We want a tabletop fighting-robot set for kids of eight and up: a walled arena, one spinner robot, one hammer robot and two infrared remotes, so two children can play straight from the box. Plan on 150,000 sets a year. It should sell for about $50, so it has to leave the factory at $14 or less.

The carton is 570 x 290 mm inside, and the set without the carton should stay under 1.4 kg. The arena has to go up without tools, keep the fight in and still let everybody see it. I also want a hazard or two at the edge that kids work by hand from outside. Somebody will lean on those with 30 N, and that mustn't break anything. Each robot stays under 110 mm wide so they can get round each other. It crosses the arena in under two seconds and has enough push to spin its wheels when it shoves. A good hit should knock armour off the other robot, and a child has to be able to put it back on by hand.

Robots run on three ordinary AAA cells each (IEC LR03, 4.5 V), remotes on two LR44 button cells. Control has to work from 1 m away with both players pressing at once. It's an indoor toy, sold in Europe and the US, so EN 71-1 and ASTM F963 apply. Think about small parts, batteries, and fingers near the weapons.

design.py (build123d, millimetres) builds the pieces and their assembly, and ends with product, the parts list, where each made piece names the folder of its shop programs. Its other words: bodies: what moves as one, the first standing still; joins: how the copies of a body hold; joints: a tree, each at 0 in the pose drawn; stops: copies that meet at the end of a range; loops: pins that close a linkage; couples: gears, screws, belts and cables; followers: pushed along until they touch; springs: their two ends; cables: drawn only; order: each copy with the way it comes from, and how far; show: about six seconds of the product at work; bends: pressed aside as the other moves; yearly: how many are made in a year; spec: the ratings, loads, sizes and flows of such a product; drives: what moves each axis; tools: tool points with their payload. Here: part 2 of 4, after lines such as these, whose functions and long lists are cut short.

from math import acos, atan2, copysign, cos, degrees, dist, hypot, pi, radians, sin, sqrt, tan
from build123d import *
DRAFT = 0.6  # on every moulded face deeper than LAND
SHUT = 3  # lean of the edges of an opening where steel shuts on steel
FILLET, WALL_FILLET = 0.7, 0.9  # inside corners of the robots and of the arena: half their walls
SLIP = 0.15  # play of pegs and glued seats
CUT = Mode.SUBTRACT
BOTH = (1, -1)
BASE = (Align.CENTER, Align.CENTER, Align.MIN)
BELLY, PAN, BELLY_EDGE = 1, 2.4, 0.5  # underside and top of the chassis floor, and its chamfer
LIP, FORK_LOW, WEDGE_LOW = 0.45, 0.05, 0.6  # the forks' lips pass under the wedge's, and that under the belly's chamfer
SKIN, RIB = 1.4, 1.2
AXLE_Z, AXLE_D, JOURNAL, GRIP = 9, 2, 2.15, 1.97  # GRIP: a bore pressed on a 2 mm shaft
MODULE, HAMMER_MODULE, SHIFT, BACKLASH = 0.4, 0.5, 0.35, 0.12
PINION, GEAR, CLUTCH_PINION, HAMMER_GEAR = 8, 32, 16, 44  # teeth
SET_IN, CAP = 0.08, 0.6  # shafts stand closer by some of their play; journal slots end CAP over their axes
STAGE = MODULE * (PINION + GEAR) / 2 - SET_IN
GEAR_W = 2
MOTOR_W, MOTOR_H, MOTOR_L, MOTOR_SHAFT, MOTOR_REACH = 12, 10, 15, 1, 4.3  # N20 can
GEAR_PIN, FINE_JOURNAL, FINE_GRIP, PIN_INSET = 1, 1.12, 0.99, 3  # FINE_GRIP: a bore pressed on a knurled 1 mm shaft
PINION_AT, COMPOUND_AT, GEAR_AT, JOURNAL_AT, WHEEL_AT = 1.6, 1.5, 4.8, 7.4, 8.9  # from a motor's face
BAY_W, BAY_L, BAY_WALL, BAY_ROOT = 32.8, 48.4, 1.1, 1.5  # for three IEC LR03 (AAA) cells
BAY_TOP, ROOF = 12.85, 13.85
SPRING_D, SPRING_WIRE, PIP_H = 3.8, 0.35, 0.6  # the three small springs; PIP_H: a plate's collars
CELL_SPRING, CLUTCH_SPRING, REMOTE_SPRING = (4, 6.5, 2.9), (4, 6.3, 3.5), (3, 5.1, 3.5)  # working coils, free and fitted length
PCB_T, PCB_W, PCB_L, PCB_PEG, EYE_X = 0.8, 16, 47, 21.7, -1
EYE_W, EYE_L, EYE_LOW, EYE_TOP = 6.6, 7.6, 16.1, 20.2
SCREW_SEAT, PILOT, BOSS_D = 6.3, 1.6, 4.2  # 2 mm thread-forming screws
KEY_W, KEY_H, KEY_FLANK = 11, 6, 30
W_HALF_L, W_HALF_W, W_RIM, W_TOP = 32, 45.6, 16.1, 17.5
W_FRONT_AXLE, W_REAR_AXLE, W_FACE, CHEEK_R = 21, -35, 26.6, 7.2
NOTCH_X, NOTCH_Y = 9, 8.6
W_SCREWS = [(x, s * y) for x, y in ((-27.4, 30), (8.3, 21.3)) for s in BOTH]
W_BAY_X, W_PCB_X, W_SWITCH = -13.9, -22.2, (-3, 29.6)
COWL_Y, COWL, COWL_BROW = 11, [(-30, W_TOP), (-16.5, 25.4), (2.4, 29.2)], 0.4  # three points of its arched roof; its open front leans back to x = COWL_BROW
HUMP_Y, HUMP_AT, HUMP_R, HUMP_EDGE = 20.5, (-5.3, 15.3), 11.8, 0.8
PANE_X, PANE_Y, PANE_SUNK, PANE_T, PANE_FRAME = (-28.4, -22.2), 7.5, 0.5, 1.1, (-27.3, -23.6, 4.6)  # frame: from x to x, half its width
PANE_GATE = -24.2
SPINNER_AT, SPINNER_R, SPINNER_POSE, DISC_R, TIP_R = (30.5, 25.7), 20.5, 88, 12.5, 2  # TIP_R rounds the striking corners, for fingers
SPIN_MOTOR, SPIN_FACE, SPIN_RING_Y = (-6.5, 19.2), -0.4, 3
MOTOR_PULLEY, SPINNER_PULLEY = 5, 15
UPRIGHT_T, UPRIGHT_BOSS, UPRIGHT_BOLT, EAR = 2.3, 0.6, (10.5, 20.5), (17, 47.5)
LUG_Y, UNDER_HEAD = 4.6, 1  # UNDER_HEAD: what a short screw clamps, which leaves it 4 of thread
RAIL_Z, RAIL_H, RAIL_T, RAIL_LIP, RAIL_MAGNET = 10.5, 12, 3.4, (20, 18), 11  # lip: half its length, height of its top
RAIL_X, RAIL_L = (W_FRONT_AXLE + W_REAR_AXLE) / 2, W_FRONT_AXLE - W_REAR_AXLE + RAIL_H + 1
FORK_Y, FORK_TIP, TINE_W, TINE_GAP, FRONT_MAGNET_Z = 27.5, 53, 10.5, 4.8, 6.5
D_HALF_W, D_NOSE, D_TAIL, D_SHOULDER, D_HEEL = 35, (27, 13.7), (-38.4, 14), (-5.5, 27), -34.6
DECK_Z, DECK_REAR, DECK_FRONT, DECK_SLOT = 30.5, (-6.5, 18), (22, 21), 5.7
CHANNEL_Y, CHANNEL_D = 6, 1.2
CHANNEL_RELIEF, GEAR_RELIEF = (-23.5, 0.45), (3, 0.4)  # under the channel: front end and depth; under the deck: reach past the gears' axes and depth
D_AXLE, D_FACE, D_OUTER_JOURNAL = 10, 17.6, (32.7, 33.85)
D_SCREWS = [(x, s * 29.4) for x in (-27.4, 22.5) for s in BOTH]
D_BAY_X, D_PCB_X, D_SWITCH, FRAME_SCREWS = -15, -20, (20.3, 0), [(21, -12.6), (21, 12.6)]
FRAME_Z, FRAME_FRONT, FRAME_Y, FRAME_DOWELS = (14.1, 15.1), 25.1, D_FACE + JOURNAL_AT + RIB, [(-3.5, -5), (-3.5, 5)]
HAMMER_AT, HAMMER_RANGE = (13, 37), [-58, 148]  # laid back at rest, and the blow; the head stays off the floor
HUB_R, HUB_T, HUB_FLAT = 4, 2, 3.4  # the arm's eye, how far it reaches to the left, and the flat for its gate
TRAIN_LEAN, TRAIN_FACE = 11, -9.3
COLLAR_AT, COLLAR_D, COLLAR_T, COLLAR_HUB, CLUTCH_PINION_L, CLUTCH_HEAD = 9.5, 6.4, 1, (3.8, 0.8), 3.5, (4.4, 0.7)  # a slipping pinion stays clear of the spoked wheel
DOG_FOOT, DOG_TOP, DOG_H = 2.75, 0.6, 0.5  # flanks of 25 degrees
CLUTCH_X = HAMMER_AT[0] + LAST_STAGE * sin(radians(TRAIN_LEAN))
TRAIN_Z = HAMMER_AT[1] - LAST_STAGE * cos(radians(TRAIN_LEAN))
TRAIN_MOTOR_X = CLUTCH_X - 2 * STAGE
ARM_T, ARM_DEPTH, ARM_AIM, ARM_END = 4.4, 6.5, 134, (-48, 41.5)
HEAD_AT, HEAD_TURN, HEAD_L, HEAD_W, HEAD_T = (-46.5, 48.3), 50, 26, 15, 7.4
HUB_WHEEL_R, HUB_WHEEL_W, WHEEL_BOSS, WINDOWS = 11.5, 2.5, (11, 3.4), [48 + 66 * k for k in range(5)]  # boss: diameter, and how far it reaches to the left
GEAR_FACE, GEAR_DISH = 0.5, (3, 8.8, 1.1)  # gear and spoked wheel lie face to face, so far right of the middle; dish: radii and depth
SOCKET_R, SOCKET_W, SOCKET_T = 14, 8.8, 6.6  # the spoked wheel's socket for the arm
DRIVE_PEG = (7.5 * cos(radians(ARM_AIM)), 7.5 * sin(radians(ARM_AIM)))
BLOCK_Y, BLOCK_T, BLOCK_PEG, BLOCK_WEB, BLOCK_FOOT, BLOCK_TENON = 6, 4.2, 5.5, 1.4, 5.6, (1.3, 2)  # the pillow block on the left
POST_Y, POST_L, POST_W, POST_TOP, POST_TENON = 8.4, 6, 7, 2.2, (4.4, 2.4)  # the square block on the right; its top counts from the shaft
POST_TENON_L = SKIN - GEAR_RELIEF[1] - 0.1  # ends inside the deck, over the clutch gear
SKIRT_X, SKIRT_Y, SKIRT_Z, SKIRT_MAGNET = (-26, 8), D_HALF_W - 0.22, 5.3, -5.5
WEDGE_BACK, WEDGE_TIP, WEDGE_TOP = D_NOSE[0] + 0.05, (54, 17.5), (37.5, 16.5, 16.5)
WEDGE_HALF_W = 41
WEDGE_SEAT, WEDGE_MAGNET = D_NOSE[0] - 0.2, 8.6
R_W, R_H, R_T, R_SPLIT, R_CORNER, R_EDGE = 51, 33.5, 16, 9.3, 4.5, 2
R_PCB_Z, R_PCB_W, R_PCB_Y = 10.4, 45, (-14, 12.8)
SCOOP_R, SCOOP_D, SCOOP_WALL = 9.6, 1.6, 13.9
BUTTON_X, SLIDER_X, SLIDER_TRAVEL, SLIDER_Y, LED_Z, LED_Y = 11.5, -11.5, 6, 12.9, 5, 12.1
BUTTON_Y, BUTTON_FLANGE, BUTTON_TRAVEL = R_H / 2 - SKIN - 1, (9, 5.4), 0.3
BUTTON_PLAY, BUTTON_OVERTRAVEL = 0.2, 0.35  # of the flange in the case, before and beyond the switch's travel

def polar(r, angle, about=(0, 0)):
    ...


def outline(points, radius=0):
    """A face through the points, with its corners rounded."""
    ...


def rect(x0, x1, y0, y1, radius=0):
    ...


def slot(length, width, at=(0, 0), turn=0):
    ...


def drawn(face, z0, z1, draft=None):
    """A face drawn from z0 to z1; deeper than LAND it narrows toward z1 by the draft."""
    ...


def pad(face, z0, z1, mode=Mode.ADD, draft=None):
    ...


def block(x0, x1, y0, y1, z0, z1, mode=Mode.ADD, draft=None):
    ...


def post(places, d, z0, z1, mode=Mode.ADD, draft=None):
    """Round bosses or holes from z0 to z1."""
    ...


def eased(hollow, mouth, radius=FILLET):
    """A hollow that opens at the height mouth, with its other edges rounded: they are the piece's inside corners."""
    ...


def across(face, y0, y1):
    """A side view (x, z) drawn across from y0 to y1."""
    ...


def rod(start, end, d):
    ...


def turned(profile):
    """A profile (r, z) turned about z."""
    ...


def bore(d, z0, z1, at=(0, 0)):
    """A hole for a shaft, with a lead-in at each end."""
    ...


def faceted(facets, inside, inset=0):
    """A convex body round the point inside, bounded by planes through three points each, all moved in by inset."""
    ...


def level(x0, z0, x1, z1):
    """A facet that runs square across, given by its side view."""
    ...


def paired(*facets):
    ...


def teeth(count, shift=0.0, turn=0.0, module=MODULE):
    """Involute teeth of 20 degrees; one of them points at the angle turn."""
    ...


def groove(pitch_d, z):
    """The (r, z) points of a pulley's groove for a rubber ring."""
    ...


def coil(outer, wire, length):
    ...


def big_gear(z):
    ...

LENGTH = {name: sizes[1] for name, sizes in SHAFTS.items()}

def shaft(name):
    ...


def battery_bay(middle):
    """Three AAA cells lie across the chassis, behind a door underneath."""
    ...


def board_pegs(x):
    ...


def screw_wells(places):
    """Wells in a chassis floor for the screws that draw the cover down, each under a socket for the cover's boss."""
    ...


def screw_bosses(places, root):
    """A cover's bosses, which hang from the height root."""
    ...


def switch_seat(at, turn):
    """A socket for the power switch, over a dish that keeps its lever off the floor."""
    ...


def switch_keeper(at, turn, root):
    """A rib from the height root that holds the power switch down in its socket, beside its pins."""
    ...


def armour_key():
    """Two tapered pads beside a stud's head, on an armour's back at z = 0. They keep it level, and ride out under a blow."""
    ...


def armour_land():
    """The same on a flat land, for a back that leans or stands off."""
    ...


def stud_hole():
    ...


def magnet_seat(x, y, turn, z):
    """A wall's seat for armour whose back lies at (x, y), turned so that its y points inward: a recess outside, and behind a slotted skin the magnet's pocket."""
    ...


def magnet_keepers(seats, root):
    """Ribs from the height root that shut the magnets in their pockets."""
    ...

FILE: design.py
def journal(x, z, y0, y1, d, root):
    """A shaft's greased journal in a wall that stands on the height root. From below it is a slot that locates the shaft; from above only its cap."""
    r, top = d / 2, z + CAP
    if root < z:
        mouth = [(r, z), (r, top - 0.25), (r + 0.25, top)]
        add([rod((x, y0, z), (x, y1, z), d), across(outline([(x + u, v) for u, v in mouth] + [(x - u, v) for u, v in mouth[::-1]]), y0, y1)], mode=CUT)
    elif r > CAP:
        block(x - r - 0.2, x + r + 0.2, y0, y1, z, z + r, CUT)


def motor_room(x, z, y0, y1, turn=0):
    """An N20 can's section with 0.05 of play, drawn across."""
    with BuildSketch() as section:
        with Locations((x, z)):
            Circle(MOTOR_W / 2 + 0.05)
            Rectangle(MOTOR_W + 1, MOTOR_H + 0.1, rotation=turn, mode=Mode.INTERSECT)
    return across(section.face(), y0, y1)


def motor_seat(x, z, face, way, root, ribs, turn=0, stop=RIB):
    """One half of a motor's seat, standing on the height root: a wall at its face, cradles and a stop at its tail."""
    y = lambda depth: face - way * depth
    reach = (MOTOR_H if turn else MOTOR_W) / 2 + RIB + 0.1
    block(x - 4.2, x + 4.2, y(0), y(-RIB), root, z + CAP)
    for depth in ribs:
        block(x - reach, x + reach, y(depth), y(depth + RIB), root, z)
    if stop:  # clear of the terminals
        x0, x1, short = (x + 2.8, x + 4.8, 0) if turn else (x - 1.5, x + 1.5, 2.7)
        block(x0, x1, y(MOTOR_L + 0.15), y(MOTOR_L + 0.15 + stop), root, z + (short if root > z else -short))
    add(motor_room(x, z, y(0), y(MOTOR_L), turn), mode=CUT)
    journal(x, z, y(0.1), y(-RIB - 0.1), 4.1, root)


def drive_seat(x, face, way, side, root, stop=0):
    """One half of a wheel drive's seat: the motor, and journals for the axle and for the compound gear, which lies way of it."""
    pin_x, y, tail = x + way * STAGE, lambda d: side * (face + d), COMPOUND_AT - PIN_INSET - 0.1
    block(x, pin_x + way * 1.8, y(0), y(RIB), root, AXLE_Z + CAP)
    block(pin_x - way * 1.7, pin_x + way * 1.8, y(tail), y(RIB), root, AXLE_Z + CAP)
    block(x - way * 2.6, pin_x + way * 1.8, y(JOURNAL_AT), y(JOURNAL_AT + RIB), root, AXLE_Z + CAP)
    motor_seat(x, AXLE_Z, side * face, side, root, ribs=(9,), stop=stop)
    journal(pin_x, AXLE_Z, y(tail - 0.1), y(JOURNAL_AT + RIB + 0.2), FINE_JOURNAL, root)
    journal(x, AXLE_Z, y(JOURNAL_AT - 0.2), y(JOURNAL_AT + RIB + 0.2), JOURNAL, root)


def gear_hollow(x, face, way, side):
    """Thins the floor under a drive's two large gears."""
    block(x - way * 3.5, x + way * (STAGE + 3.5), side * (face + 1.6), side * (face + JOURNAL_AT - 0.3), PAN + FILLET, PAN - 0.4, CUT)


def make_receiver_board():
    with BuildPart() as board:
        Box(PCB_W, PCB_L, PCB_T, align=BASE)
        post(board_pegs(0), 1.6, 0, PCB_T, CUT)
    return board.part


def make_receiver_window():
    height = EYE_TOP - EYE_LOW
    with BuildPart() as window:
        block(-EYE_W / 2, EYE_W / 2, -EYE_L / 2, EYE_L / 2, 0, height)
        block(1.05 - EYE_W / 2, EYE_W / 2 - 1.05, 1.05 - EYE_L / 2, EYE_L / 2 - 1.05, 0, height - 1.05, CUT, draft=DRAFT)
    return window.part


def eye_hole(x):
    u, v = (EYE_W + SLIP) / 2, (EYE_L + SLIP) / 2
    block(x + EYE_X - u, x + EYE_X + u, -v, v, EYE_LOW - 0.5, 23, CUT)


# ---------------------------------------------------------------- spinner robot

W_WELL = (W_FACE + JOURNAL_AT + RIB, W_HALF_W - 1.5)  # the channel in which wheels and ring run
W_CHEEKS = [(W_FACE + JOURNAL_AT, W_WELL[0]), (W_WELL[1], W_HALF_W)]
WELL_SPLIT = [(W_REAR_AXLE + 6.9, PAN), (1 - W_HALF_L, W_RIM)]  # side view of the line on which its walls change their draft
# Magnet seats: x, y, turn, z
RAIL_SEATS = [(RAIL_X + k * RAIL_MAGNET, s * W_HALF_W, 90 + 90 * s, RAIL_Z) for s in BOTH for k in BOTH]
FORK_SEATS = [(W_HALF_L, s * FORK_Y, 90, FRONT_MAGNET_Z) for s in BOTH]


def white_plan(half_w, inset=0.0, radius=0):
    x = W_HALF_L - inset
    left = [(-x, half_w), (x, half_w), (x, NOTCH_Y + inset), (NOTCH_X - inset, NOTCH_Y + inset)]
    return outline(left + [(u, -v) for u, v in left[::-1]], radius)


def cheek_profile():
    back, rim = -W_HALF_L, lambda angle, proud=0.0: polar(CHEEK_R + proud, angle, (W_REAR_AXLE, AXLE_Z))
    corners = [(W_REAR_AXLE + 1, W_TOP), (back - 0.1, W_TOP), (back - 0.1, W_RIM), (back + 1, W_RIM), (back + 1, AXLE_Z - CHEEK_R), rim(270)]
    arcs = [Edge.make_three_point_arc(rim(270), rim(225), rim(180)), Edge.make_three_point_arc(rim(180), rim(135, 0.5), corners[0])]
    return Face(Wire([*arcs, *Wire.make_polygon(corners, close=False).edges()]))


def cheeks():
    """The four round cheeks that carry the rear wheels' pins."""
    with BuildPart() as part:
        for y0, y1 in W_CHEEKS:
            for s in BOTH:
                for z in (BELLY, W_TOP):
                    block(W_REAR_AXLE - CHEEK_R - 1, 2 - W_HALF_L, s * y0, s * y1, W_RIM, z)
        add(across(cheek_profile(), -W_HALF_W - 1, W_HALF_W + 1), mode=Mode.INTERSECT)
    return part.part


def rear_pin_hole(side, end=W_HALF_W + 1):
    """The hole through a pair of cheeks, with a lead-in outside."""
    r, start, face = GRIP / 2, W_CHEEKS[0][0] - 0.2, W_HALF_W - 0.05
    return Pos(W_REAR_AXLE, 0, AXLE_Z) * Rot(-90 * side, 0, 0) * turned([(0, start), (r, start), (r, face - 0.3), (r + 0.3, face), (r + 0.3, end), (0, end)])


def cap_notch(side):
    """The notch in a side wall for the lid's outer journal cap."""
    return drawn(rect(W_FRONT_AXLE - 3.1, W_FRONT_AXLE + 3.1, side * (W_WELL[1] - 1), side * (W_HALF_W + 1)), W_RIM, AXLE_Z + CAP, SHUT)


def outer_journals(root):
    for s in BOTH:
        journal(W_FRONT_AXLE, AXLE_Z, s * (W_WELL[1] - 0.3), s * (W_HALF_W + 1), JOURNAL, root)


def make_white_chassis():
    back, lean = -W_HALF_L, (W_RIM - BELLY) * tan(radians(DRAFT))
    with BuildPart() as chassis:
        pad(white_plan(W_HALF_W), W_RIM, BELLY + BELLY_EDGE)
        pad(white_plan(W_HALF_W - 0.16, 0.16), BELLY + BELLY_EDGE, BELLY, draft=40)
        add(eased(drawn(white_plan(W_CHEEKS[0][0], SKIN, 1), W_RIM, PAN), W_RIM), mode=CUT)
        for s in BOTH:
            add(eased(drawn(rect(-W_HALF_L - 2, W_HALF_L - SKIN, s * W_WELL[0], s * W_WELL[1]), W_RIM, PAN), W_RIM), mode=CUT)
            behind = outline([(back - 1, BELLY), (WELL_SPLIT[0][0], BELLY), *WELL_SPLIT, (back - 1, W_RIM)])
            add(across(behind, -W_HALF_W, W_HALF_W) & drawn(rect(back - 2, 0, s * (W_WELL[0] - lean), s * (W_WELL[1] + lean)), BELLY, W_RIM), mode=CUT)
            for x in (W_FRONT_AXLE, W_REAR_AXLE):
                block(x - 7, x + 7, s * (W_WELL[0] + 0.15 + 2 * (x > 0)), s * (W_WELL[1] - 0.15), BELLY, PAN + FILLET, CUT)
            block(W_FRONT_AXLE - STAGE - 2.1, W_FRONT_AXLE + 2.9, s * (W_CHEEKS[0][0] - 1), s * (W_WELL[0] + 1), W_RIM, AXLE_Z + CAP, CUT)  # for the lid's journal caps
            add(cap_notch(s), mode=CUT)
        add(cheeks())
        add([rear_pin_hole(s) for s in BOTH], mode=CUT)
        with BuildPart():  # rear plate
            block(back - 0.5, back + 1, -30, 30, W_RIM, 3)
            add(Rot(0, 0, 90) * across(outline([(-24, W_RIM), (-17, 3), (17, 3), (24, W_RIM)]), 0, 40), mode=Mode.INTERSECT)
        battery_bay(W_BAY_X)
        for s in BOTH:
            drive_seat(W_FRONT_AXLE, W_FACE, -1, s, PAN, stop=2)
            gear_hollow(W_FRONT_AXLE, W_FACE, -1, s)
            block(back + 1, W_SCREWS[0][0] + 2.2, s * (BAY_L / 2 + 0.6), s * (W_CHEEKS[0][0] + 0.5), PAN, SCREW_SEAT + RIB)
        for seat in RAIL_SEATS + FORK_SEATS:
            magnet_seat(*seat)
        outer_journals(PAN)
        motor_seat(*SPIN_MOTOR, SPIN_FACE, 1, ROOF, ribs=(6,))
        post(board_pegs(W_PCB_X), 1.6 - SLIP, ROOF, ROOF + PCB_T)
        screw_wells(W_SCREWS)
        switch_seat(W_SWITCH, 0)
    return chassis.part


def cowl_roof(inset=0.0):
    """All that lies under the cowl's arched roof, or under a face inset below it."""
    arc = Edge.make_three_point_arc(*COWL)
    return across(Face(Wire.make_circle(arc.radius - inset, Plane(arc.arc_center))), -COWL_Y - 1, COWL_Y + 1)


def cowl(inset=0.0):
    """The raised cover over the spinner's motor, with the round hump for its tail; inset gives the room under it."""
    (rear, _), _, (front, top) = COWL
    low = W_RIM - bool(inset)
    with BuildPart() as part:
        with BuildPart():
            block(PANE_X[1] + inset if inset else rear - 1.5, front + 0.4 * bool(inset), inset - COWL_Y, COWL_Y - inset, low, top + 1)
            add(cowl_roof(inset), mode=Mode.INTERSECT)
        with BuildPart() as hump:
            block(rear, front - inset, inset - HUMP_Y, (2 if inset else 0.6) - COWL_Y, low, top)
            add(rod((HUMP_AT[0], -HUMP_Y - 1, HUMP_AT[1]), (HUMP_AT[0], 0, HUMP_AT[1]), 2 * (HUMP_R - inset)), mode=Mode.INTERSECT)
            if not inset:
                fillet(hump.edges().filter_by(GeomType.LINE, reverse=True).sort_by(Axis.Y)[0], HUMP_EDGE)
        if inset != SKIN:
            with BuildPart(mode=CUT):  # the leaning front, on which the uprights lie
                add(across(outline([(front, W_TOP), (front + 1, W_TOP), (front + 1, top), (COWL_BROW, top)]), -HUMP_Y, HUMP_Y))
                block(rear, front + 2, -COWL_Y - 0.2, COWL_Y + 0.2, top, W_TOP, Mode.INTERSECT)
    return part.part


def cowl_marks():
    """The arched lattice in the hump's side and the hole in the cowl's."""
    inner, outer = HUMP_R - 5.2, HUMP_R - 2
    cells = [(59 + 15 * k, *((inner, outer - 0.5) if k % 2 else (outer, inner + 0.3))) for k in range(7)]
    lattice = [across(outline([polar(base, a - 8.5, HUMP_AT), polar(base, a + 8.5, HUMP_AT), polar(tip, a, HUMP_AT)]), -HUMP_Y - 1, SKIN + 0.2 - HUMP_Y) for a, base, tip in cells]
    return lattice + [rod((-21.5, -HUMP_Y - 1, 19.6), (-21.5, 1 - COWL_Y, 19.6), 1.6)]


def make_cowl_window():
    """A dark pane that lies in the cowl's slope over the receiver, with a low frame on it. It stands on two cheeks."""
    (x0, x1), y = (PANE_X[0] + SLIP / 2, PANE_X[1] - SLIP / 2), PANE_Y - SLIP / 2
    u0, u1, v = PANE_FRAME
    with BuildPart() as window:
        block(x0, x1, -y, y, W_TOP, W_TOP + 7)
        add(cowl_roof(PANE_SUNK), mode=Mode.INTERSECT)
        with BuildPart():
            block(u0, u1, -v, v, W_TOP, W_TOP + 7)
            block(u0 + 1, u1 - 1, 1 - v, v - 1, W_TOP + 7, W_TOP, CUT)
            add(cowl_roof(-0.1), mode=Mode.INTERSECT)
        with BuildPart(mode=CUT):
            block(x0, x1 + 1, PANE_T - y, y - PANE_T, W_TOP, W_TOP + 7)
            add(cowl_roof(PANE_SUNK + PANE_T), mode=Mode.INTERSECT)
    return window.part


def make_white_lid():
    front, foot = COWL[2][0], HUMP_AT[0] - sqrt(HUMP_R ** 2 - (W_TOP - HUMP_AT[1]) ** 2)
    bolt_x, bolt_z = UPRIGHT_BOLT
    with BuildPart() as lid:
        pad(white_plan(W_HALF_W), W_RIM, W_TOP)
        add(cowl())
        add(cowl(SKIN), mode=CUT)
        block(PANE_X[0] - 0.06, PANE_X[1] + 0.06, -PANE_Y - 0.06, PANE_Y + 0.06, W_TOP + 6, W_TOP, CUT)  # for the window
        block(PANE_X[0] + 1, W_PCB_X + EYE_X + EYE_W / 2, -EYE_L / 2, EYE_L / 2, W_RIM, W_RIM + 3, CUT)  # for the receiver
        block(PANE_GATE - 1.1, PANE_GATE + 1.1, PANE_Y - 0.6, PANE_Y + 0.7, W_RIM, W_TOP + 1.2, CUT)  # for the stub of the window's gate
        block(W_PCB_X - PCB_W / 2 + 0.3, W_PCB_X + PCB_W / 2, -PCB_PEG + 1.6, PCB_PEG - 1.6, W_RIM, W_RIM + 0.45, CUT)  # room for the chips and plugs
        block(front - 1, NOTCH_X + 1, SPIN_RING_Y - 1.3, SPIN_RING_Y + 1.3, W_RIM, W_TOP, CUT)
        for s in BOTH:
            block(W_FRONT_AXLE - 7, W_FRONT_AXLE + 8, s * (W_WELL[0] + 1.8), s * W_WELL[1], W_RIM, W_TOP, CUT)
            block(-W_HALF_L - 1, W_REAR_AXLE + 7.5, s * W_WELL[0], s * W_WELL[1], W_RIM, W_TOP, CUT)
            block(bolt_x - 2.6, bolt_x + 2.6, s * LUG_Y, s * (NOTCH_Y + 0.1), W_RIM, bolt_z + 2.6)  # lug for an upright
            drive_seat(W_FRONT_AXLE, W_FACE, -1, s, W_RIM)
            block(W_FRONT_AXLE - 2.6, W_FRONT_AXLE + 2.6, s * (W_WELL[1] + 0.1), s * (W_HALF_W - 0.1), W_RIM, AXLE_Z + CAP)
        outer_journals(W_RIM)
        magnet_keepers(RAIL_SEATS + FORK_SEATS, W_RIM)
        add(rod((bolt_x, -10, bolt_z), (bolt_x, 10, bolt_z), PILOT), mode=CUT)
        with BuildPart():
            motor_seat(*SPIN_MOTOR, SPIN_FACE, 1, COWL[2][1], ribs=(6,))
            add(cowl(0.5), mode=Mode.INTERSECT)
        post(board_pegs(W_PCB_X), 3, W_RIM, ROOF + PCB_T)
        switch_keeper(W_SWITCH, 0, W_RIM)
        screw_bosses(W_SCREWS, W_RIM)
        post(W_SCREWS, PILOT + 0.05, SCREW_SEAT + RIB, 14.5, CUT)
        add(cowl_marks(), mode=CUT)
        block(foot - 2, foot - 0.4, 1 - HUMP_Y, -COWL_Y - 0.5, W_TOP, W_RIM, CUT)  # vent behind the hump
        block(-8, -2, -HUMP_Y - 4, -HUMP_Y - 0.5, W_TOP, W_RIM, CUT)  # opening beside it
        post([(4.9, -HUMP_Y)], 1.8, W_TOP, W_TOP - 0.45, CUT)
    return lid.part


def upright():
    """The right-hand plate: x forward, y up, z outward."""
    axle, back, top = SPINNER_AT, COWL[2][0] + 0.2, COWL[2][1]
    nose = W_HALF_L + 0.15
    with BuildPart() as plate:
        pad(outline([(back, W_TOP), (nose, W_TOP), (nose, 2), (nose + 2.8, 2), (nose + 2.8, axle[1]), (axle[0], 31), (23, 32), (COWL_BROW + 0.2, top)]), 0, UPRIGHT_T)
        pad(outline([(22.5, 31), (28, 24), polar(6.4, 35, axle), polar(2.5, 35, EAR), polar(2.5, 200, EAR)]), 0, UPRIGHT_T)
        post([axle], 13, 0, UPRIGHT_T)
        post([EAR], 5, 0, UPRIGHT_T)
        pad(outline([(24.6, 33.4), (30.2, 33.4), (19.6, 44.2)]), UPRIGHT_T - 0.9, UPRIGHT_T, CUT)
        for k in range(5):  # lattice
            x, z, up = 6.4 + 3.7 * k, 24.7 + 0.36 * k, 1 if k % 2 else -1
            pad(outline([(x - 2.1, z + 1.9 - 1.6 * up), (x + 2.1, z + 1.9 - 1.6 * up), (x, z + 1.9 + 1.6 * up)]), 0, UPRIGHT_T, CUT)
        post([polar(4.4, 60 * k, axle) for k in range(6)] + [(16.5, 20.5), (20.5, 20.9), (5.6, 20.2)], 1.4, 0, UPRIGHT_T, CUT)
        block(23, 31, W_TOP, W_TOP + 1.5, UPRIGHT_T, UPRIGHT_T + 3)  # foot
        post([axle], 4.4, UPRIGHT_T, UPRIGHT_T + UPRIGHT_BOSS)
        bore(GRIP, 0, UPRIGHT_T + UPRIGHT_BOSS, axle)
        post([UPRIGHT_BOLT], 4.1, UNDER_HEAD, UPRIGHT_T, CUT)
        post([UPRIGHT_BOLT], 2.2, 0, UPRIGHT_T, CUT)
    return plate.part


def make_right_upright():
    return upright()


def make_left_upright():
    with BuildPart() as plate:
        add(mirror(upright(), Plane.XY, mode=Mode.PRIVATE))
    return plate.part


GUARD_PEGS = [polar(4.4, a, SPINNER_AT) for a in (60, 180)]


def make_belt_guard():
    """A hood over the spinner's pulley: x forward, y up, z from the left upright inward."""
    hood = [(13, 31), (18, 37.5), (27, 39), (33, 36)]
    under = [(32.4, 34.7), (26.8, 37.5), (18.8, 36.2), (14.1, 30.1)]
    with BuildPart() as guard:
        pad(outline([*hood, (35, 28), (33, 21.5), (14, 21.5)]), 0, 1.3)
        pad(outline(hood + under), 1.3, 6.6)
        post(GUARD_PEGS, 1.4 - SLIP, 0, -1.8)
        post([SPINNER_AT], 2.3, 0, 1.3, CUT)
    return guard.part


def make_spinner():
    """A two-toothed bar on a disc, with its pulley; z points to the robot's right, and z = 0 is the robot's middle."""
    blade = [(SPINNER_R, 0), (SPINNER_R - 0.3, -9), (SPINNER_R - 2.2, -24), (SPINNER_R - 1, -42), (SPINNER_R - 0.8, -58), (SPINNER_R - 1, -71), (DISC_R - 1, -82), (DISC_R - 1, -40), (DISC_R - 1, 4)]
    edge, ring_z = SPINNER_PULLEY / 2 + 0.6, -SPIN_RING_Y
    with BuildPart() as spinner:
        add(turned([(0, -7.1), (2.3, -7.1), (2.4, ring_z - 1.6), (edge, ring_z - 1.6), *groove(SPINNER_PULLEY, ring_z), (edge, ring_z + 1.4), (DISC_R, -1), (DISC_R, 0.8),
                    (DISC_R - 0.1, 5.2), (DISC_R - 0.9, 6), (2.4, 6), (2.3, 8.4), (0, 8.4)]))
        add(turned([(2.4, 6), (2.5, ring_z + 0.2), (5.2, ring_z + 0.2), (5.3, 0.8), (DISC_R - 1.9, 0.8), (DISC_R - 1.8, 6)]), mode=CUT)
        for turn in (0, 180):
            pad(outline([polar(r, a + turn) for r, a in blade]), 0.8, 3.8)
        fillet(spinner.edges().filter_by(Axis.Z).filter_by(lambda edge: hypot(edge.center().X, edge.center().Y) > SPINNER_R - 0.1), TIP_R)
        bore(JOURNAL, -7.1, 8.4)
    return spinner.part


def make_motor_pulley():
    edge, z = MOTOR_PULLEY / 2 + 0.6, SPIN_RING_Y - SPIN_FACE - PINION_AT
    with BuildPart() as pulley:
        add(turned([(FINE_GRIP / 2, 0), (edge, 0), *groove(MOTOR_PULLEY, z), (edge, z + 1.6), (FINE_GRIP / 2, z + 1.6)]))
    return pulley.part


def make_side_rail():
    """x along the robot, y up, z outward."""
    half, top = RAIL_LIP[0], RAIL_LIP[1] - RAIL_Z
    with BuildPart() as rail:
        pad(slot(RAIL_L, RAIL_H), 0, RAIL_T)
        pad(outline([(-half - 2, RAIL_H / 2 - 0.5), (half + 2, RAIL_H / 2 - 0.5), (half, top), (-half, top)]), 0, RAIL_T - 0.6)  # the lip that a hammer strikes
        pad(slot(RAIL_L - 2.8, RAIL_H - 2.8), 0, RAIL_T - 1.6, CUT)
        for x in (-RAIL_MAGNET, RAIL_MAGNET):
            block(x - KEY_W / 2, x + KEY_W / 2, -KEY_H / 2, KEY_H / 2, 0, RAIL_T - 1.6)
            add([Pos(x, 0) * key for key in armour_key()])
            add(Pos(x, 0) * stud_hole(), mode=CUT)
        with BuildSketch(Plane.XY.offset(RAIL_T)):  # lattice and hub marks
            for k in range(-8, 9):
                for s in BOTH:
                    with Locations((2.8 * k, s * (2.4 - 0.4 * (-1) ** k))):
                        RegularPolygon(1.6, 3, rotation=90 * s * (-1) ** k)
            with GridLocations(W_FRONT_AXLE - W_REAR_AXLE, 0, 2, 1):
                Circle(3)
                Circle(1.5, mode=CUT)
        extrude(amount=-0.4, mode=CUT)
    return rail.part


FORWARD = Rot(0, 0, 90) * Rot(90, 0, 0)  # lays z along +x, and y up


def make_fork_pair():
    """x from the robot's front face, y from the pair's middle."""
    tip, half, low, top = FORK_TIP - W_HALF_L, TINE_W + TINE_GAP / 2, FRONT_MAGNET_Z - KEY_H / 2, 11
    seat = Pos(0, 0, FRONT_MAGNET_Z) * FORWARD
    with BuildPart() as forks:
        block(0, 3.3, -half, half, low, top)
        for s in BOTH:
            with BuildPart():
                add(across(outline([(2, low), (2, top), (4.6, top), (5.5, 9.5), (tip, FORK_LOW + LIP), (tip, FORK_LOW), (tip - 5, FORK_LOW)]), -half, half))
                block(1, tip + 1, s * TINE_GAP / 2, s * half, 0, 13, Mode.INTERSECT)
            with BuildPart(mode=CUT):  # hollow underneath
                add(across(outline([(3.3, 0), (3.5, 9.2), (tip - 1.6, 0)]), -half, half))
                block(2, tip - 2.5, s * (TINE_GAP / 2 + RIB), s * (half - RIB), 0, 13, Mode.INTERSECT)
            for y in (TINE_GAP / 2 + 0.4, half - 0.4 - RIB):  # hinge ears
                add(across(outline([(0.3, top - 0.5), (1, top + 1.5), (3.4, top + 1.5), (4.5, top - 0.5)]), s * y, s * (y + RIB)))
        add([seat * solid for solid in armour_land()])
        add(seat * stud_hole(), mode=CUT)
    return forks.part


# ---------------------------------------------------------------- hammer robot

def dark_roof(inset=0.0):
    """All that lies under the faceted roof, or under its inner face."""
    (nose_x, nose_z), (top_x, top_z), (rear_x, rear_y), (front_x, front_y) = D_NOSE, D_SHOULDER, DECK_REAR, DECK_FRONT
    rear, front, nose = (rear_x, rear_y, DECK_Z), (front_x, front_y, DECK_Z), (nose_x, D_HALF_W, nose_z)
    slope = level(*D_TAIL, *D_SHOULDER)
    with BuildPart() as roof:
        add(faceted([slope, level(*D_SHOULDER, *D_NOSE)], (0, 0, 0), inset))
        with BuildPart(mode=CUT):  # the channel that the hammer falls back into
            block(-60, rear_x, -CHANNEL_Y - inset, CHANNEL_Y + inset, 0, 40, draft=0)
            add(faceted([slope], (0, 0, 0), inset + CHANNEL_D), mode=CUT)
        sides = roof.edges().filter_by(lambda edge: 1 < abs(edge.center().Y) < 2 * CHANNEL_Y and edge.length > 30).group_by(Axis.Z)
        fillet(sides[-1 if inset else 0], CHANNEL_D / 2)  # the shell's inside corners
        deck = [level(0, DECK_Z, 1, DECK_Z), level(rear_x, DECK_Z, rear_x - 1.2, top_z - 1), level(front_x, DECK_Z, nose_x, 24.5)]
        with BuildPart() as raised:
            add(faceted(deck + paired((rear, front, nose), (rear, nose, (rear_x, rear_y + 1.2, top_z))), (10, 0, 20), inset))
            if inset:
                fillet(raised.edges().filter_by(lambda edge: max(v.Z for v in edge.vertices()) > DECK_Z - inset - 0.01), FILLET)
    return roof.part


def dark_tub(inset=0.0):
    """The body's sides, front and overhanging rear, which all open upward."""
    lean = (DECK_Z - BELLY) * tan(radians(DRAFT))
    side = ((0, D_HALF_W, DECK_Z), (1, D_HALF_W, DECK_Z), (0, D_HALF_W - lean, BELLY))
    edge, inside = BELLY + BELLY_EDGE, D_HALF_W - lean
    chamfer_side = ((0, inside, edge), (1, inside, edge), (0, inside - BELLY_EDGE, BELLY))
    return faceted([*paired(side, chamfer_side), level(D_NOSE[0], DECK_Z, D_NOSE[0] - lean, BELLY), level(D_HEEL, BELLY, *D_TAIL), level(0, BELLY, 1, BELLY)], (0, 0, 10), inset)


SKIRT_SEATS = [(SKIRT_MAGNET, s * SKIRT_Y, 90 + 90 * s, SKIRT_Z) for s in BOTH]
WEDGE_SEATS = [(WEDGE_SEAT, s * WEDGE_MAGNET, 90, FRONT_MAGNET_Z) for s in BOTH]


def dark_journals(root):
    for s in BOTH:
        journal(D_AXLE, AXLE_Z, s * (D_OUTER_JOURNAL[0] - 0.3), s * D_OUTER_JOURNAL[1], JOURNAL, root)


def rear_port(side):
    return drawn(rect(D_TAIL[0], D_HEEL + 1.3, side * 26.8, side * 32.2), BELLY, 7, SHUT)

def make_dark_chassis():
    with BuildPart() as chassis:
        add(dark_tub())
        add(dark_roof(SKIN), mode=Mode.INTERSECT)
        add(eased(split(dark_tub(SKIN), Plane.XY.offset(DECK_Z), Keep.BOTTOM, Mode.PRIVATE), DECK_Z), mode=CUT)
        battery_bay(D_BAY_X)
        for s in BOTH:
            for x in (15, -7, -25.5):  # seams of the side plates, open to the belly for the mould
                block(x - 0.8, x + 0.8, s * (D_HALF_W - 0.75), s * (D_HALF_W + 1), BELLY, 26, CUT)
            add(rear_port(s), mode=CUT)
            block(D_AXLE - 7.1, D_AXLE + 7.1, s * (D_FACE + JOURNAL_AT + RIB), s * D_OUTER_JOURNAL[0], BELLY, PAN + 1, CUT)
            drive_seat(D_AXLE, D_FACE, 1, s, PAN, stop=2)
            gear_hollow(D_AXLE, D_FACE, 1, s)
            block(D_BAY_X + BAY_W / 2 + 0.5, D_AXLE - 6.5, s * (D_FACE - 9 - RIB), s * (D_FACE - 9), PAN, AXLE_Z)  # ties the cradle to the bay
            block(D_AXLE - 2.6, D_AXLE + 2.6, s * D_OUTER_JOURNAL[0], s * (D_HALF_W - 1), PAN, AXLE_Z + CAP)
            block(D_AXLE - 2.9, D_AXLE + 2.9, s * (D_OUTER_JOURNAL[0] - 0.5), s * (D_OUTER_JOURNAL[1] + 0.13), 22, AXLE_Z + CAP, CUT)  # for the shell's cap
            add(Pos(D_HEEL + 3.2, s * 27.4) * turned([(0, 0), (0.8, 0), (1.8, BELLY), (0, BELLY)]))  # skid
        block(D_TAIL[0], D_HEEL + 1.3, -2, 2, BELLY, 3.4, CUT)  # middle port
        block(D_AXLE - 5.7, D_AXLE + 5.7, -0.6, 0.6, PAN, AXLE_Z + 2.5)  # parts the two motors' terminals
        for seat in SKIRT_SEATS + WEDGE_SEATS:
            magnet_seat(*seat)
        dark_journals(PAN)
        post(FRAME_DOWELS, 3.2, ROOF, FRAME_Z[0])
        post(FRAME_DOWELS, 1.6, *FRAME_Z)
        post(board_pegs(D_PCB_X), 1.6 - SLIP, ROOF, ROOF + PCB_T)
        screw_wells(D_SCREWS)
        switch_seat(D_SWITCH, 90)
        post(FRAME_SCREWS, BOSS_D, PAN, FRAME_Z[0])
        post(FRAME_SCREWS, PILOT + 0.05, FRAME_Z[0], PAN + 1, CUT)
    return chassis.part


TRAIN_WALLS = [TRAIN_FACE - 4.8 - RIB, TRAIN_FACE + 1.4]  # lower y of the two walls that carry the hammer's gears


def train_seat(root):
    """One half of the seats of the hammer's motor, compound gear and clutch shaft, standing on the height root."""
    pin_x, first = CLUTCH_X - STAGE, TRAIN_WALLS[0]
    for y in TRAIN_WALLS:
        block(pin_x - 1.8, CLUTCH_X + 2.4, y, y + RIB + 0.1, root, TRAIN_Z + CAP)
    block(pin_x - 1.8, pin_x + 1.8, first - 1.5, first + 1, root, TRAIN_Z + CAP)
    motor_seat(TRAIN_MOTOR_X, TRAIN_Z, TRAIN_FACE, -1, root, ribs=(1.3,), turn=90)
    for x, d in ((pin_x, FINE_JOURNAL), (CLUTCH_X, JOURNAL)):
        journal(x, TRAIN_Z, first - 2, -DECK_SLOT, d, root)


def make_gear_frame():
    """Holds the wheel drives down and carries the hammer's gears."""
    low, top = FRAME_Z
    with BuildPart() as frame:
        block(D_AXLE - 7.3, FRAME_FRONT, -FRAME_Y, FRAME_Y, low, top)
        block(TRAIN_MOTOR_X - 6.4, D_AXLE, -12, 8, low, top)
        block(TRAIN_MOTOR_X - 7, D_AXLE + 8.5, -2.8, 2.8, low, top, CUT)  # way for the leads
        for s in BOTH:
            block(D_AXLE - 5.5, D_AXLE + STAGE + 5.3, s * (D_FACE + RIB), s * (D_FACE + JOURNAL_AT), low, top, CUT)
            drive_seat(D_AXLE, D_FACE, 1, s, low)
        post(FRAME_SCREWS, 2.2, low, top, CUT)
        post(FRAME_DOWELS, 1.7, low, top, CUT)
        switch_keeper(D_SWITCH, -90, low)
        magnet_keepers(WEDGE_SEATS, low)
        train_seat(top)
        far = TRAIN_WALLS[0] + LENGTH["clutch_shaft"] + 0.7
        block(CLUTCH_X - 2.6, CLUTCH_X + 2.6, far, far + RIB + 0.1, top, TRAIN_Z + CAP)  # carries the clutch shaft beyond its pinion
        journal(CLUTCH_X, TRAIN_Z, far - 0.3, far + RIB + 0.5, JOURNAL, top)
    return frame.part


def rivets():
    """Places of the rivet heads along the roof's edges."""
    rear = [(D_TAIL[0] + 2, y) for y in (10.5, 15, 19.5, 24, 28.5)]
    side = [(x, D_HALF_W - 2) for x in (-27, -22.5, -18, -13.5, -9, -2, 2.5, 7, 11.5, 16)]
    return [(x, s * y) for x, y in rear + side for s in BOTH]


def roof_z(x):
    (x0, z0), (x1, z1) = D_SHOULDER, D_TAIL if x < D_SHOULDER[0] else D_NOSE
    return z0 + (z1 - z0) * (x - x0) / (x1 - x0)


def hammer_stops():
    """Two shoulders in the deck's slot that the arm's socket lands on: one at its front end in the blow, and a bridge over the motor at rest."""
    side = lambda swing, way, r: polar(SOCKET_W / 2, ARM_AIM - swing + 90 * way, polar(r, ARM_AIM - swing, HAMMER_AT))
    front, rear = [side(HAMMER_RANGE[1], -1, r) for r in (HUB_WHEEL_R + 0.2, SOCKET_R + 0.3)], [side(HAMMER_RANGE[0], 1, r) for r in (HUB_WHEEL_R + 0.2, SOCKET_R + 0.6)]
    roof = TRAIN_Z + MOTOR_W / 2 + 0.15
    with BuildPart() as stops:
        add(across(outline([*front, (D_NOSE[0] - 1, 25.6), (D_NOSE[0] - 1.6, 24), (front[0][0] - 0.2, 24)]), -3, 3))
        block(HAMMER_AT[0], D_NOSE[0], -1.8, 1.8, 24, DECK_Z + 2, Mode.INTERSECT)
        add(dark_roof(SKIN), mode=CUT)
        add(across(outline([*rear, (rear[1][0] - 1, rear[1][1]), (rear[1][0] - 1, roof), (rear[0][0], roof)]), -DECK_SLOT - 0.5, DECK_SLOT + 0.5))
    return stops.part


def shell_reliefs():
    """Room under the channel for the bay's roof and the board's parts, and under the deck for the hammer's two large gears."""
    (end, depth), (reach, height) = CHANNEL_RELIEF, GEAR_RELIEF
    with BuildPart() as channel:
        block(D_BAY_X - BAY_W / 2 - BAY_WALL - FILLET, end, -CHANNEL_Y - SKIN - SLIP, CHANNEL_Y + SKIN + SLIP, PAN, DECK_Z, draft=0)
        add(faceted([level(*D_TAIL, *D_SHOULDER)], (0, 0, 0), CHANNEL_D + SKIN - depth), mode=Mode.INTERSECT)
    between = rect(CLUTCH_X - STAGE - reach, CLUTCH_X + reach, TRAIN_WALLS[0] + RIB + 0.3, TRAIN_WALLS[1] - 0.2)
    return [channel.part, drawn(between, DECK_Z - SKIN, DECK_Z - SKIN + height)]


def make_dark_shell():
    slope = level(*D_TAIL, *D_SHOULDER)
    with BuildPart() as shell:
        add(dark_roof())
        block(D_TAIL[0], D_NOSE[0], -D_HALF_W, D_HALF_W, 0, 40, Mode.INTERSECT, draft=0)
        add(dark_roof(SKIN), mode=CUT)
        add(shell_reliefs(), mode=CUT)
        with BuildPart():
            screw_bosses(D_SCREWS, DECK_Z - 6)
            magnet_keepers(SKIRT_SEATS, DECK_Z - 3)
            post(board_pegs(D_PCB_X), 3, DECK_Z - 6, ROOF + PCB_T)
            for s in BOTH:
                block(D_AXLE - 2.6, D_AXLE + 2.6, s * D_OUTER_JOURNAL[0], s * D_OUTER_JOURNAL[1], 22, AXLE_Z + CAP)
            train_seat(DECK_Z - 0.6)
            add(dark_roof(0.6), mode=Mode.INTERSECT)
        dark_journals(DECK_Z)
        post(D_SCREWS, PILOT + 0.05, SCREW_SEAT + RIB, 13.6, CUT)
        block(DECK_REAR[0] - 6, D_NOSE[0] - 1.6, -DECK_SLOT, DECK_SLOT, DECK_Z + 1, 20, CUT)
        add(hammer_stops())
        with BuildPart():  # rails in the channel
            for s in BOTH:
                block(D_TAIL[0] + 1, DECK_REAR[0] - 6, s * (CHANNEL_Y - 1.4), s * (CHANNEL_Y + 0.2), 10, DECK_Z, draft=0)
            add(faceted([slope], (0, 0, 0), CHANNEL_D / 2), mode=Mode.INTERSECT)
            add(faceted([slope], (0, 0, 0), CHANNEL_D + 0.5), mode=CUT)
        post([(x, s * y) for x, y in ((20, 17), (-4.5, 15)) for s in BOTH], 1.5, DECK_Z, DECK_Z - 0.4, CUT)  # screw heads on the deck
        eye_hole(D_PCB_X)
        for x, y, (u, v) in [(0, -POST_Y - POST_L / 2, POST_TENON), *((k * BLOCK_PEG, BLOCK_Y + BLOCK_T / 2, BLOCK_TENON) for k in BOTH)]:  # for the bearings' tenons
            pad(Pos(HAMMER_AT[0] + x, y) * rect(-(u + SLIP) / 2, (u + SLIP) / 2, -(v + SLIP) / 2, (v + SLIP) / 2), DECK_Z, DECK_Z - SKIN, CUT)
        with BuildPart(mode=CUT):  # vent: a sunk frame round a bar
            block(-23.3, -19.7, -30, -17.6, 15, 25, draft=0)
            block(-22.2, -20.8, -28.9, -18.7, 15, 25, CUT, draft=0)
            add(faceted([slope], (0, 0, 0), 0.45), mode=CUT)
        add([Pos(x, y, roof_z(x) - 0.4) * Solid.make_cone(0.8, 0.5, 0.9) for x, y in rivets()])
    return shell.part


def make_pillow_block():
    """The left bearing, about the hammer's shaft: x forward, y up, z inward. A round boss on a web that runs back as a brace, with two gussets."""
    foot, half, tail = DECK_Z - HAMMER_AT[1], BLOCK_T / 2, DECK_REAR[0] + 0.3 - HAMMER_AT[0]
    web = half - BLOCK_WEB
    with BuildPart() as part:
        pad(outline([(8.6, foot), (8.6, -2), (3.6, 1.6), (-3.6, 1.2), (-9, -2.6), (tail, foot + 0.7), (tail, foot)]), web, half)
        post([(0, 0)], 9.4, 0, half)
        post([(0, 0)], 7.4, 0, -half)
        add(turned([(2.3, half), (2.4, 1.1), (3.2, 1.1), (3.3, half)]), mode=CUT)  # cored
        for x in (-BLOCK_PEG, BLOCK_PEG):
            with BuildPart():
                side = outline([(web, foot), (web, -0.8), (web - 0.6, -0.8), (half - BLOCK_FOOT, foot + 0.7), (half - BLOCK_FOOT, foot)])
                add(Solid.extrude(Plane((x - 1, 0, 0), (0, 0, 1), (-1, 0, 0)) * side, (2, 0, 0)))
                block(x - 0.7, x + 0.7, foot - 1, 0, web, half - BLOCK_FOOT, Mode.INTERSECT)
            block(x - BLOCK_TENON[0] / 2, x + BLOCK_TENON[0] / 2, foot - SKIN + 0.1, foot + 0.5, BLOCK_TENON[1] / 2, -BLOCK_TENON[1] / 2)  # tenon
        bore(JOURNAL, -half, half)
    return part.part


def make_square_block():
    """The right bearing, about the hammer's shaft: x forward, y up, z outward. Its bore is blind."""
    foot, half, (u, v) = DECK_Z - HAMMER_AT[1], POST_L / 2, (size / 2 for size in POST_TENON)
    with BuildPart() as part:
        for s in BOTH:
            block(-POST_W / 2, POST_W / 2, foot, POST_TOP, 0, s * half)
        chamfer(part.edges().filter_by(Axis.Z).group_by(Axis.Y)[-1], 0.5)
        block(-u, u, foot - POST_TENON_L, foot, -v, v)
        block(RIB - POST_W / 2, POST_W / 2 - RIB, foot + RIB, -JOURNAL / 2 - RIB, -half, half - RIB, CUT)  # cored
        add(turned([(0, -half), (JOURNAL / 2 + 0.3, -half), (JOURNAL / 2, 0.3 - half), (JOURNAL / 2, half - RIB), (0, half - RIB)]), mode=CUT)
    return part.part


def make_hammer_shaft():
    return shaft("hammer_shaft")


def make_clutch_shaft():
    return shaft("clutch_shaft")


def make_clutch_spring():
    return coil(SPRING_D, SPRING_WIRE, CLUTCH_SPRING[2])


def make_clutch_gear():
    with BuildPart() as gear:
        big_gear(0)
        post([(0, 0)], 4.4, GEAR_W, GEAR_W + 0.5)
        bore(GRIP, 0, GEAR_W + 0.5)
    return gear.part


def dogs(play=0.0):
    """Two crossed ridges with sloping flanks, standing on z = 0."""
    foot, top, height = DOG_FOOT / 2 + play, DOG_TOP / 2, DOG_H + play
    ridge = across(outline([(-foot, 0), (foot, 0), (top, height), (-top, height)]), -COLLAR_D, COLLAR_D)
    return [ridge, Rot(0, 0, 90) * ridge]


def make_clutch_collar():
    """Fast on the shaft; its dogs drive the pinion and push it back against the spring when the hammer lands."""
    with BuildPart() as collar:
        add([Pos(0, 0, COLLAR_T) * ridge for ridge in dogs()])
        post([(0, 0)], COLLAR_D, 0, COLLAR_T + DOG_H, Mode.INTERSECT)
        post([(0, 0)], COLLAR_D, 0, COLLAR_T)
        post([(0, 0)], COLLAR_HUB[0], 0, -COLLAR_HUB[1])
        post([(0, 0)], GRIP, -COLLAR_HUB[1], COLLAR_T + DOG_H, CUT, draft=0)
    return collar.part


def make_clutch_pinion():
    with BuildPart() as pinion:
        pad(teeth(CLUTCH_PINION, 0, 90 + TRAIN_LEAN, HAMMER_MODULE), 0, CLUTCH_PINION_L - 0.7)
        post([(0, 0)], COLLAR_D, CLUTCH_PINION_L - 0.7, CLUTCH_PINION_L)
        add([Pos(0, 0, CLUTCH_PINION_L) * Rot(180, 0, 0) * ridge for ridge in dogs(0.04)], mode=CUT)
        bore(JOURNAL, 0, CLUTCH_PINION_L)
    return pinion.part


def make_hammer_gear():
    """z = 0 lies on the spoked wheel; the outer face is dished."""
    inner, outer, depth = GEAR_DISH
    with BuildPart() as gear:
        pad(teeth(HAMMER_GEAR, 0, TRAIN_LEAN - 90 + 180 / HAMMER_GEAR, HAMMER_MODULE), 0, HUB_WHEEL_W)
        add(turned([(inner - 0.4, HUB_WHEEL_W), (inner, HUB_WHEEL_W - depth), (outer - 0.6, HUB_WHEEL_W - depth), (outer, HUB_WHEEL_W)]), mode=CUT)
        post([(0, 0)], 4.4, HUB_WHEEL_W, HUB_WHEEL_W + 1)
        bore(GRIP, 0, HUB_WHEEL_W + 1)
        post([DRIVE_PEG], 1.8 + SLIP, 0, HUB_WHEEL_W, CUT)
    return gear.part


def make_hub_wheel():
    """The spoked wheel, about the shaft: x along the arm, z to the right. One spoke swells into a socket, in which the gear shuts the arm."""
    back, (boss_d, boss), side = GEAR_FACE - HUB_WHEEL_W, WHEEL_BOSS, SOCKET_W / 2
    with BuildPart() as socket:
        with BuildSketch(Plane.YZ):
            Ellipse(side, SOCKET_T / 2)
            split(bisect_by=Plane.XZ)
            add(rect(-side, side, 0, GEAR_FACE))
        extrude(amount=SOCKET_R)
        block(-1, SOCKET_R, -SOCKET_W, SOCKET_W, GEAR_FACE, -SOCKET_T, Mode.INTERSECT)
    with BuildPart() as part:
        post([(0, 0)], 2 * HUB_WHEEL_R, GEAR_FACE, back)
        for a in WINDOWS:
            pad(outline([polar(6.2, a - 15), polar(9.8, a - 23), polar(10, a - 8), polar(10, a + 8), polar(9.8, a + 23), polar(6.2, a + 15)], 0.7), GEAR_FACE, back, CUT)
        add(socket.part)
        post([(0, 0)], boss_d, back, -boss)
        post([(0, 0)], 4.4, -boss, 0.15 - BLOCK_Y)
        with BuildPart(mode=CUT):  # the arm's bed
            with BuildSketch(Plane.YZ):
                Ellipse(ARM_DEPTH / 2 + SLIP / 2, ARM_T / 2 + SLIP / 2)
                split(bisect_by=Plane.XZ)
                add(rect(-(ARM_DEPTH + SLIP) / 2, (ARM_DEPTH + SLIP) / 2, 0, ARM_T))
            extrude(amount=SOCKET_R + 1)
            post([(0, 0)], 2 * HUB_R + SLIP, GEAR_FACE, -HUB_T)
        bore(GRIP, 0.15 - BLOCK_Y, -HUB_T)
    return part.part


ARM_BEND = Edge.make_tangent_arc(polar(SOCKET_R, ARM_AIM), polar(1, ARM_AIM), ARM_END)


def arm_bar(play=0.0):
    path = Wire([Edge.make_line(polar(HUB_R - 1.8, ARM_AIM), ARM_BEND @ 0), ARM_BEND])
    with BuildPart() as bar:
        with BuildSketch(Plane(path @ 0, x_dir=(0, 0, 1), z_dir=path % 0)):
            Ellipse(ARM_T / 2 + play, ARM_DEPTH / 2 + play)
        sweep(path=path)
    return bar.part


HEAD_PEG = tuple(ARM_BEND @ 0.943)[:2]


def make_hammer_arm():
    """About its shaft, as raised: x forward, y up."""
    with BuildPart() as arm:
        add(arm_bar(-0.05))
        post([(0, 0)], 2 * HUB_R, GEAR_FACE, -HUB_T)
        block(HUB_FLAT, HUB_R, -HUB_R, HUB_R, GEAR_FACE, -HUB_T, CUT)
        post([(0, 0)], 2 * HUB_WHEEL_R + 0.8, GEAR_FACE, ARM_T / 2, CUT)  # flat where the gear lies on it
        post([DRIVE_PEG], 1.8, GEAR_FACE, GEAR_FACE + HUB_WHEEL_W - GEAR_DISH[2])  # keys the gear
        bore(GRIP, -HUB_T, GEAR_FACE)
        post([HEAD_PEG], 2 + SLIP, -ARM_T, ARM_T, CUT, draft=0)
    return arm.part


def head_half(pegs):
    """One half of the head, with the pegs or with the sockets that line the two up for welding."""
    x, y, z = HEAD_L / 2, HEAD_W / 2, HEAD_T / 2
    with BuildPart() as tray:
        pad(rect(-x, x, -y, y, 0.8), 0, z)
        pad(outline([(x - 1, -6.5), (x + 3.4, -7), (x + 3.4, -5.4), (x + 1.6, -3), (x + 1.6, 3), (x + 3.4, 5.4), (x + 3.4, 7), (x - 1, 6.5)]), 0, 1.4)  # striking horns
        block(-x - 3, 1 - x, 2.5, 6, 0, 1.4)
        block(SKIN - x, x - SKIN, SKIN - y, y - SKIN, 0, z - SKIN, CUT)
        block(-4.5, 2.5, -1.5, 1.5, z, 0, CUT, draft=DRAFT)
        post([(u * (x - 2), v * (y - 2)) for u in BOTH for v in BOTH], 1.2, z, z - 0.4, CUT)
        for s in BOTH:
            block(s * (x - 3.8), s * (x - 1), s * (1 - y), s * (3.8 - y), z - SKIN, 0)
            post([(s * (x - 2), s * (2 - y))], *((1.3, 0, -1.4) if pegs else (1.3 + SLIP, 0, 1.6, CUT)))
    with BuildPart() as half:
        add(Pos(*HEAD_AT) * Rot(0, 0, HEAD_TURN) * tray.part)
        add(arm_bar(), mode=CUT)
        post([HEAD_PEG], 2, z - SKIN, 0)
    return half.part


def make_right_head():
    return head_half(pegs=True)


def make_left_head():
    with BuildPart() as half:
        add(mirror(head_half(pegs=False), Plane.XY, mode=Mode.PRIVATE))
    return half.part


def wedge_openings():
    """The plough plate's four windows, and the holes for its studs."""
    shapes = [[(30, 6.5), (34, 6.5), (34, 12), (28.5, 17.5), (25, 17.5)], [(17.5, 17), (22.5, 15), (22.5, 21), (17.5, 21)]]
    windows = [Rot(0, 0, 90) * across(outline([(s * y, z) for y, z in shape], 0.8), -WEDGE_BACK - 2.3, 1 - WEDGE_BACK) for shape in shapes for s in BOTH]
    return windows + [Pos(x, y, z) * FORWARD * stud_hole() for x, y, _, z in WEDGE_SEATS]


def make_wedge():
    back, (tip_x, tip_y), (top_x, top_y, top_z) = WEDGE_BACK, WEDGE_TIP, WEDGE_TOP
    low, side = WEDGE_LOW, D_HALF_W + 0.1
    nose = [level(0, top_z, 1, top_z), level(top_x, top_z, tip_x, low + LIP), level(tip_x, low + LIP, tip_x + 0.02, low)]
    nose += paired(((tip_x, tip_y, low), (top_x, top_y, top_z), (back + 2, 29, low)), ((top_x, top_y, top_z), (back, top_y, top_z), (back + 2, 29, low)))
    edge = [(WEDGE_HALF_W, low), (WEDGE_HALF_W, low + 1.5), (side + 1.5, 14), (26, 23.5), (9, 23.5), (7, 19.5)]
    with BuildPart() as wedge:
        with BuildPart():  # plough plate
            block(back, back + 2, -42, 42, low, 24)
            add(Rot(0, 0, 90) * across(outline(edge + [(-y, z) for y, z in edge[::-1]]), -40, 0), mode=Mode.INTERSECT)
        with BuildPart():
            add(faceted(nose, (35, 0, 5)))
            block(back + 1, 60, -40, 40, low, 30, Mode.INTERSECT, draft=0)
        fillet(wedge.edges().filter_by(lambda edge: abs(edge.center().X - back - 2) < 0.3 and edge.is_interior), FILLET)
        with BuildPart(mode=CUT) as hollow:  # hollow underneath
            add(faceted(nose[:2] + nose[3:], (35, 0, 5), SKIN))
            fillet(hollow.edges().filter_by(lambda edge: edge.distance_to((top_x, 0, top_z)) < top_y + 1), FILLET)
            block(back + 2, 60, -40, 40, low, 30, Mode.INTERSECT)
            fillet(hollow.faces().sort_by(Axis.X)[0].edges().sort_by(Axis.Z)[1:], FILLET)
        for s in BOTH:
            with BuildPart():  # returns along the sides
                block(8, back + 1, s * side, s * (side + 1.5), low, 14)
                add(across(outline([(8.5, low), (8.7, 7.5), (18, 7.5), (back - 1, 14), (back + 2, 14), (back + 2, low)]), -40, 40), mode=Mode.INTERSECT)
        for x, y, _, z in WEDGE_SEATS:
            block(back + 1, back + 2.9, y - 2.6, y + 2.6, top_z - 1, z - 2.6)
            add([Pos(x, y, z) * FORWARD * solid for solid in armour_land()])
        post([(top_x - 3, 0)], 2, top_z, top_z - 0.4, CUT)  # screw head
        add(wedge_openings(), mode=CUT)
    return wedge.part


def make_side_skirt():
    """x along the robot from its stud, z outward."""
    x0, x1 = (x - SKIRT_MAGNET for x in SKIRT_X)
    with BuildPart() as skirt:
        pad(rect(x0, x1, -3.3, 3.3, 0.8), 0, 3)
        for u0, u1 in ((x0 + RIB, -KEY_W / 2 - 0.5), (KEY_W / 2 + 0.5, x1 - RIB)):
            block(u0, u1, -2.1, 2.1, 0, 1.6, CUT)
        add(armour_key())
        add(stud_hole(), mode=CUT)
        post([(x0 + 3, s * 1.6) for s in BOTH], 1.8, 3, 3.6)  # bolt heads
    return skirt.part


# ---------------------------------------------------------------- remote

def remote_plan(inset=0.0):
    x, y, c = R_W / 2 - inset, R_H / 2 - inset, R_CORNER - 0.6 * inset
    right = [(x - c, -y), (x, c - y), (x, y - c), (x - c, y)]
    return outline(right + [(-u, v) for u, v in right[::-1]])


def remote_case(z):
    """A case half from the split to its face at z, with grip notches, and the openings and guides for button and slider."""
    way, top, (flange_l, flange_w) = 1 if z > R_SPLIT else -1, R_H / 2, BUTTON_FLANGE
    run, stop = SLIDER_TRAVEL / 2 + 1.4, BUTTON_Y - BUTTON_TRAVEL - BUTTON_OVERTRAVEL
    guide = stop - RIB if way < 0 else R_PCB_Y[1] + 0.1  # the back's guides end in stops; the front's pass the board's edge
    with BuildPart() as case:
        pad(remote_plan(), R_SPLIT, z - way * R_EDGE)
        pad(remote_plan(0.1), z - way * R_EDGE, z, draft=38)
        pad(remote_plan(SKIN), R_SPLIT, z - way * (R_EDGE + 0.6), CUT)
        pad(remote_plan(SKIN + 0.1), z - way * (R_EDGE + 0.6), z - way * SKIN, CUT, draft=38)
        for s in BOTH:
            for y in (-6, 0, 6):
                block(s * (R_W / 2 - 0.35), s * (R_W / 2 + 1), y - 0.8, y + 0.8, z, R_SPLIT, CUT)
            block(BUTTON_X + s * 3.3, BUTTON_X + s * (flange_l / 2 + 1.4), guide, top - 1, z - way * SKIN, R_SPLIT)  # guides the button
        block(BUTTON_X - flange_l / 2 - SLIP, BUTTON_X + flange_l / 2 + SLIP, stop if way < 0 else R_PCB_Y[1], top - SKIN + BUTTON_PLAY, R_SPLIT, R_SPLIT + way * (flange_w / 2 + SLIP), CUT)
        with BuildPart():  # rims
            add([across(slot(length, 6.6, (x, R_SPLIT)), top - 0.5, top + 0.3) for x, length in ((BUTTON_X, 9), (SLIDER_X, 2 * run + 3))])
            block(-R_W, R_W, 0, R_H, R_SPLIT, z, Mode.INTERSECT, draft=0)
        add(across(slot(6.3, 4.3, (BUTTON_X, R_SPLIT)), top - SKIN - 0.1, top + 1), mode=CUT)
        add(across(rect(SLIDER_X - run, SLIDER_X + run, R_SPLIT - 1, R_SPLIT + 1), top - 2, top + 1), mode=CUT)
    return case.part


def emitter_scoop():
    """The dish in the top edge that the emitter looks out of."""
    r, waist = SCOOP_R, 3.6
    arc = Edge.make_three_point_arc((r, waist), polar(r, 45, (0, waist)), (0, waist + r))
    side = Face(Wire([arc, *Wire.make_polygon([(0, waist + r), (0, -1), (r + 0.1, -1), (r, waist)], close=False).edges()]))
    return Pos(0, R_H / 2 + r - SCOOP_D) * Solid.revolve(Plane.XZ * side, 360, Axis.Z)


def emitter_notch():
    return [rod((0, LED_Y, LED_Z), (0, R_H, LED_Z), 3.2), drawn(rect(-1.85, 1.85, LED_Y, R_H), R_SPLIT, LED_Z, SHUT)]
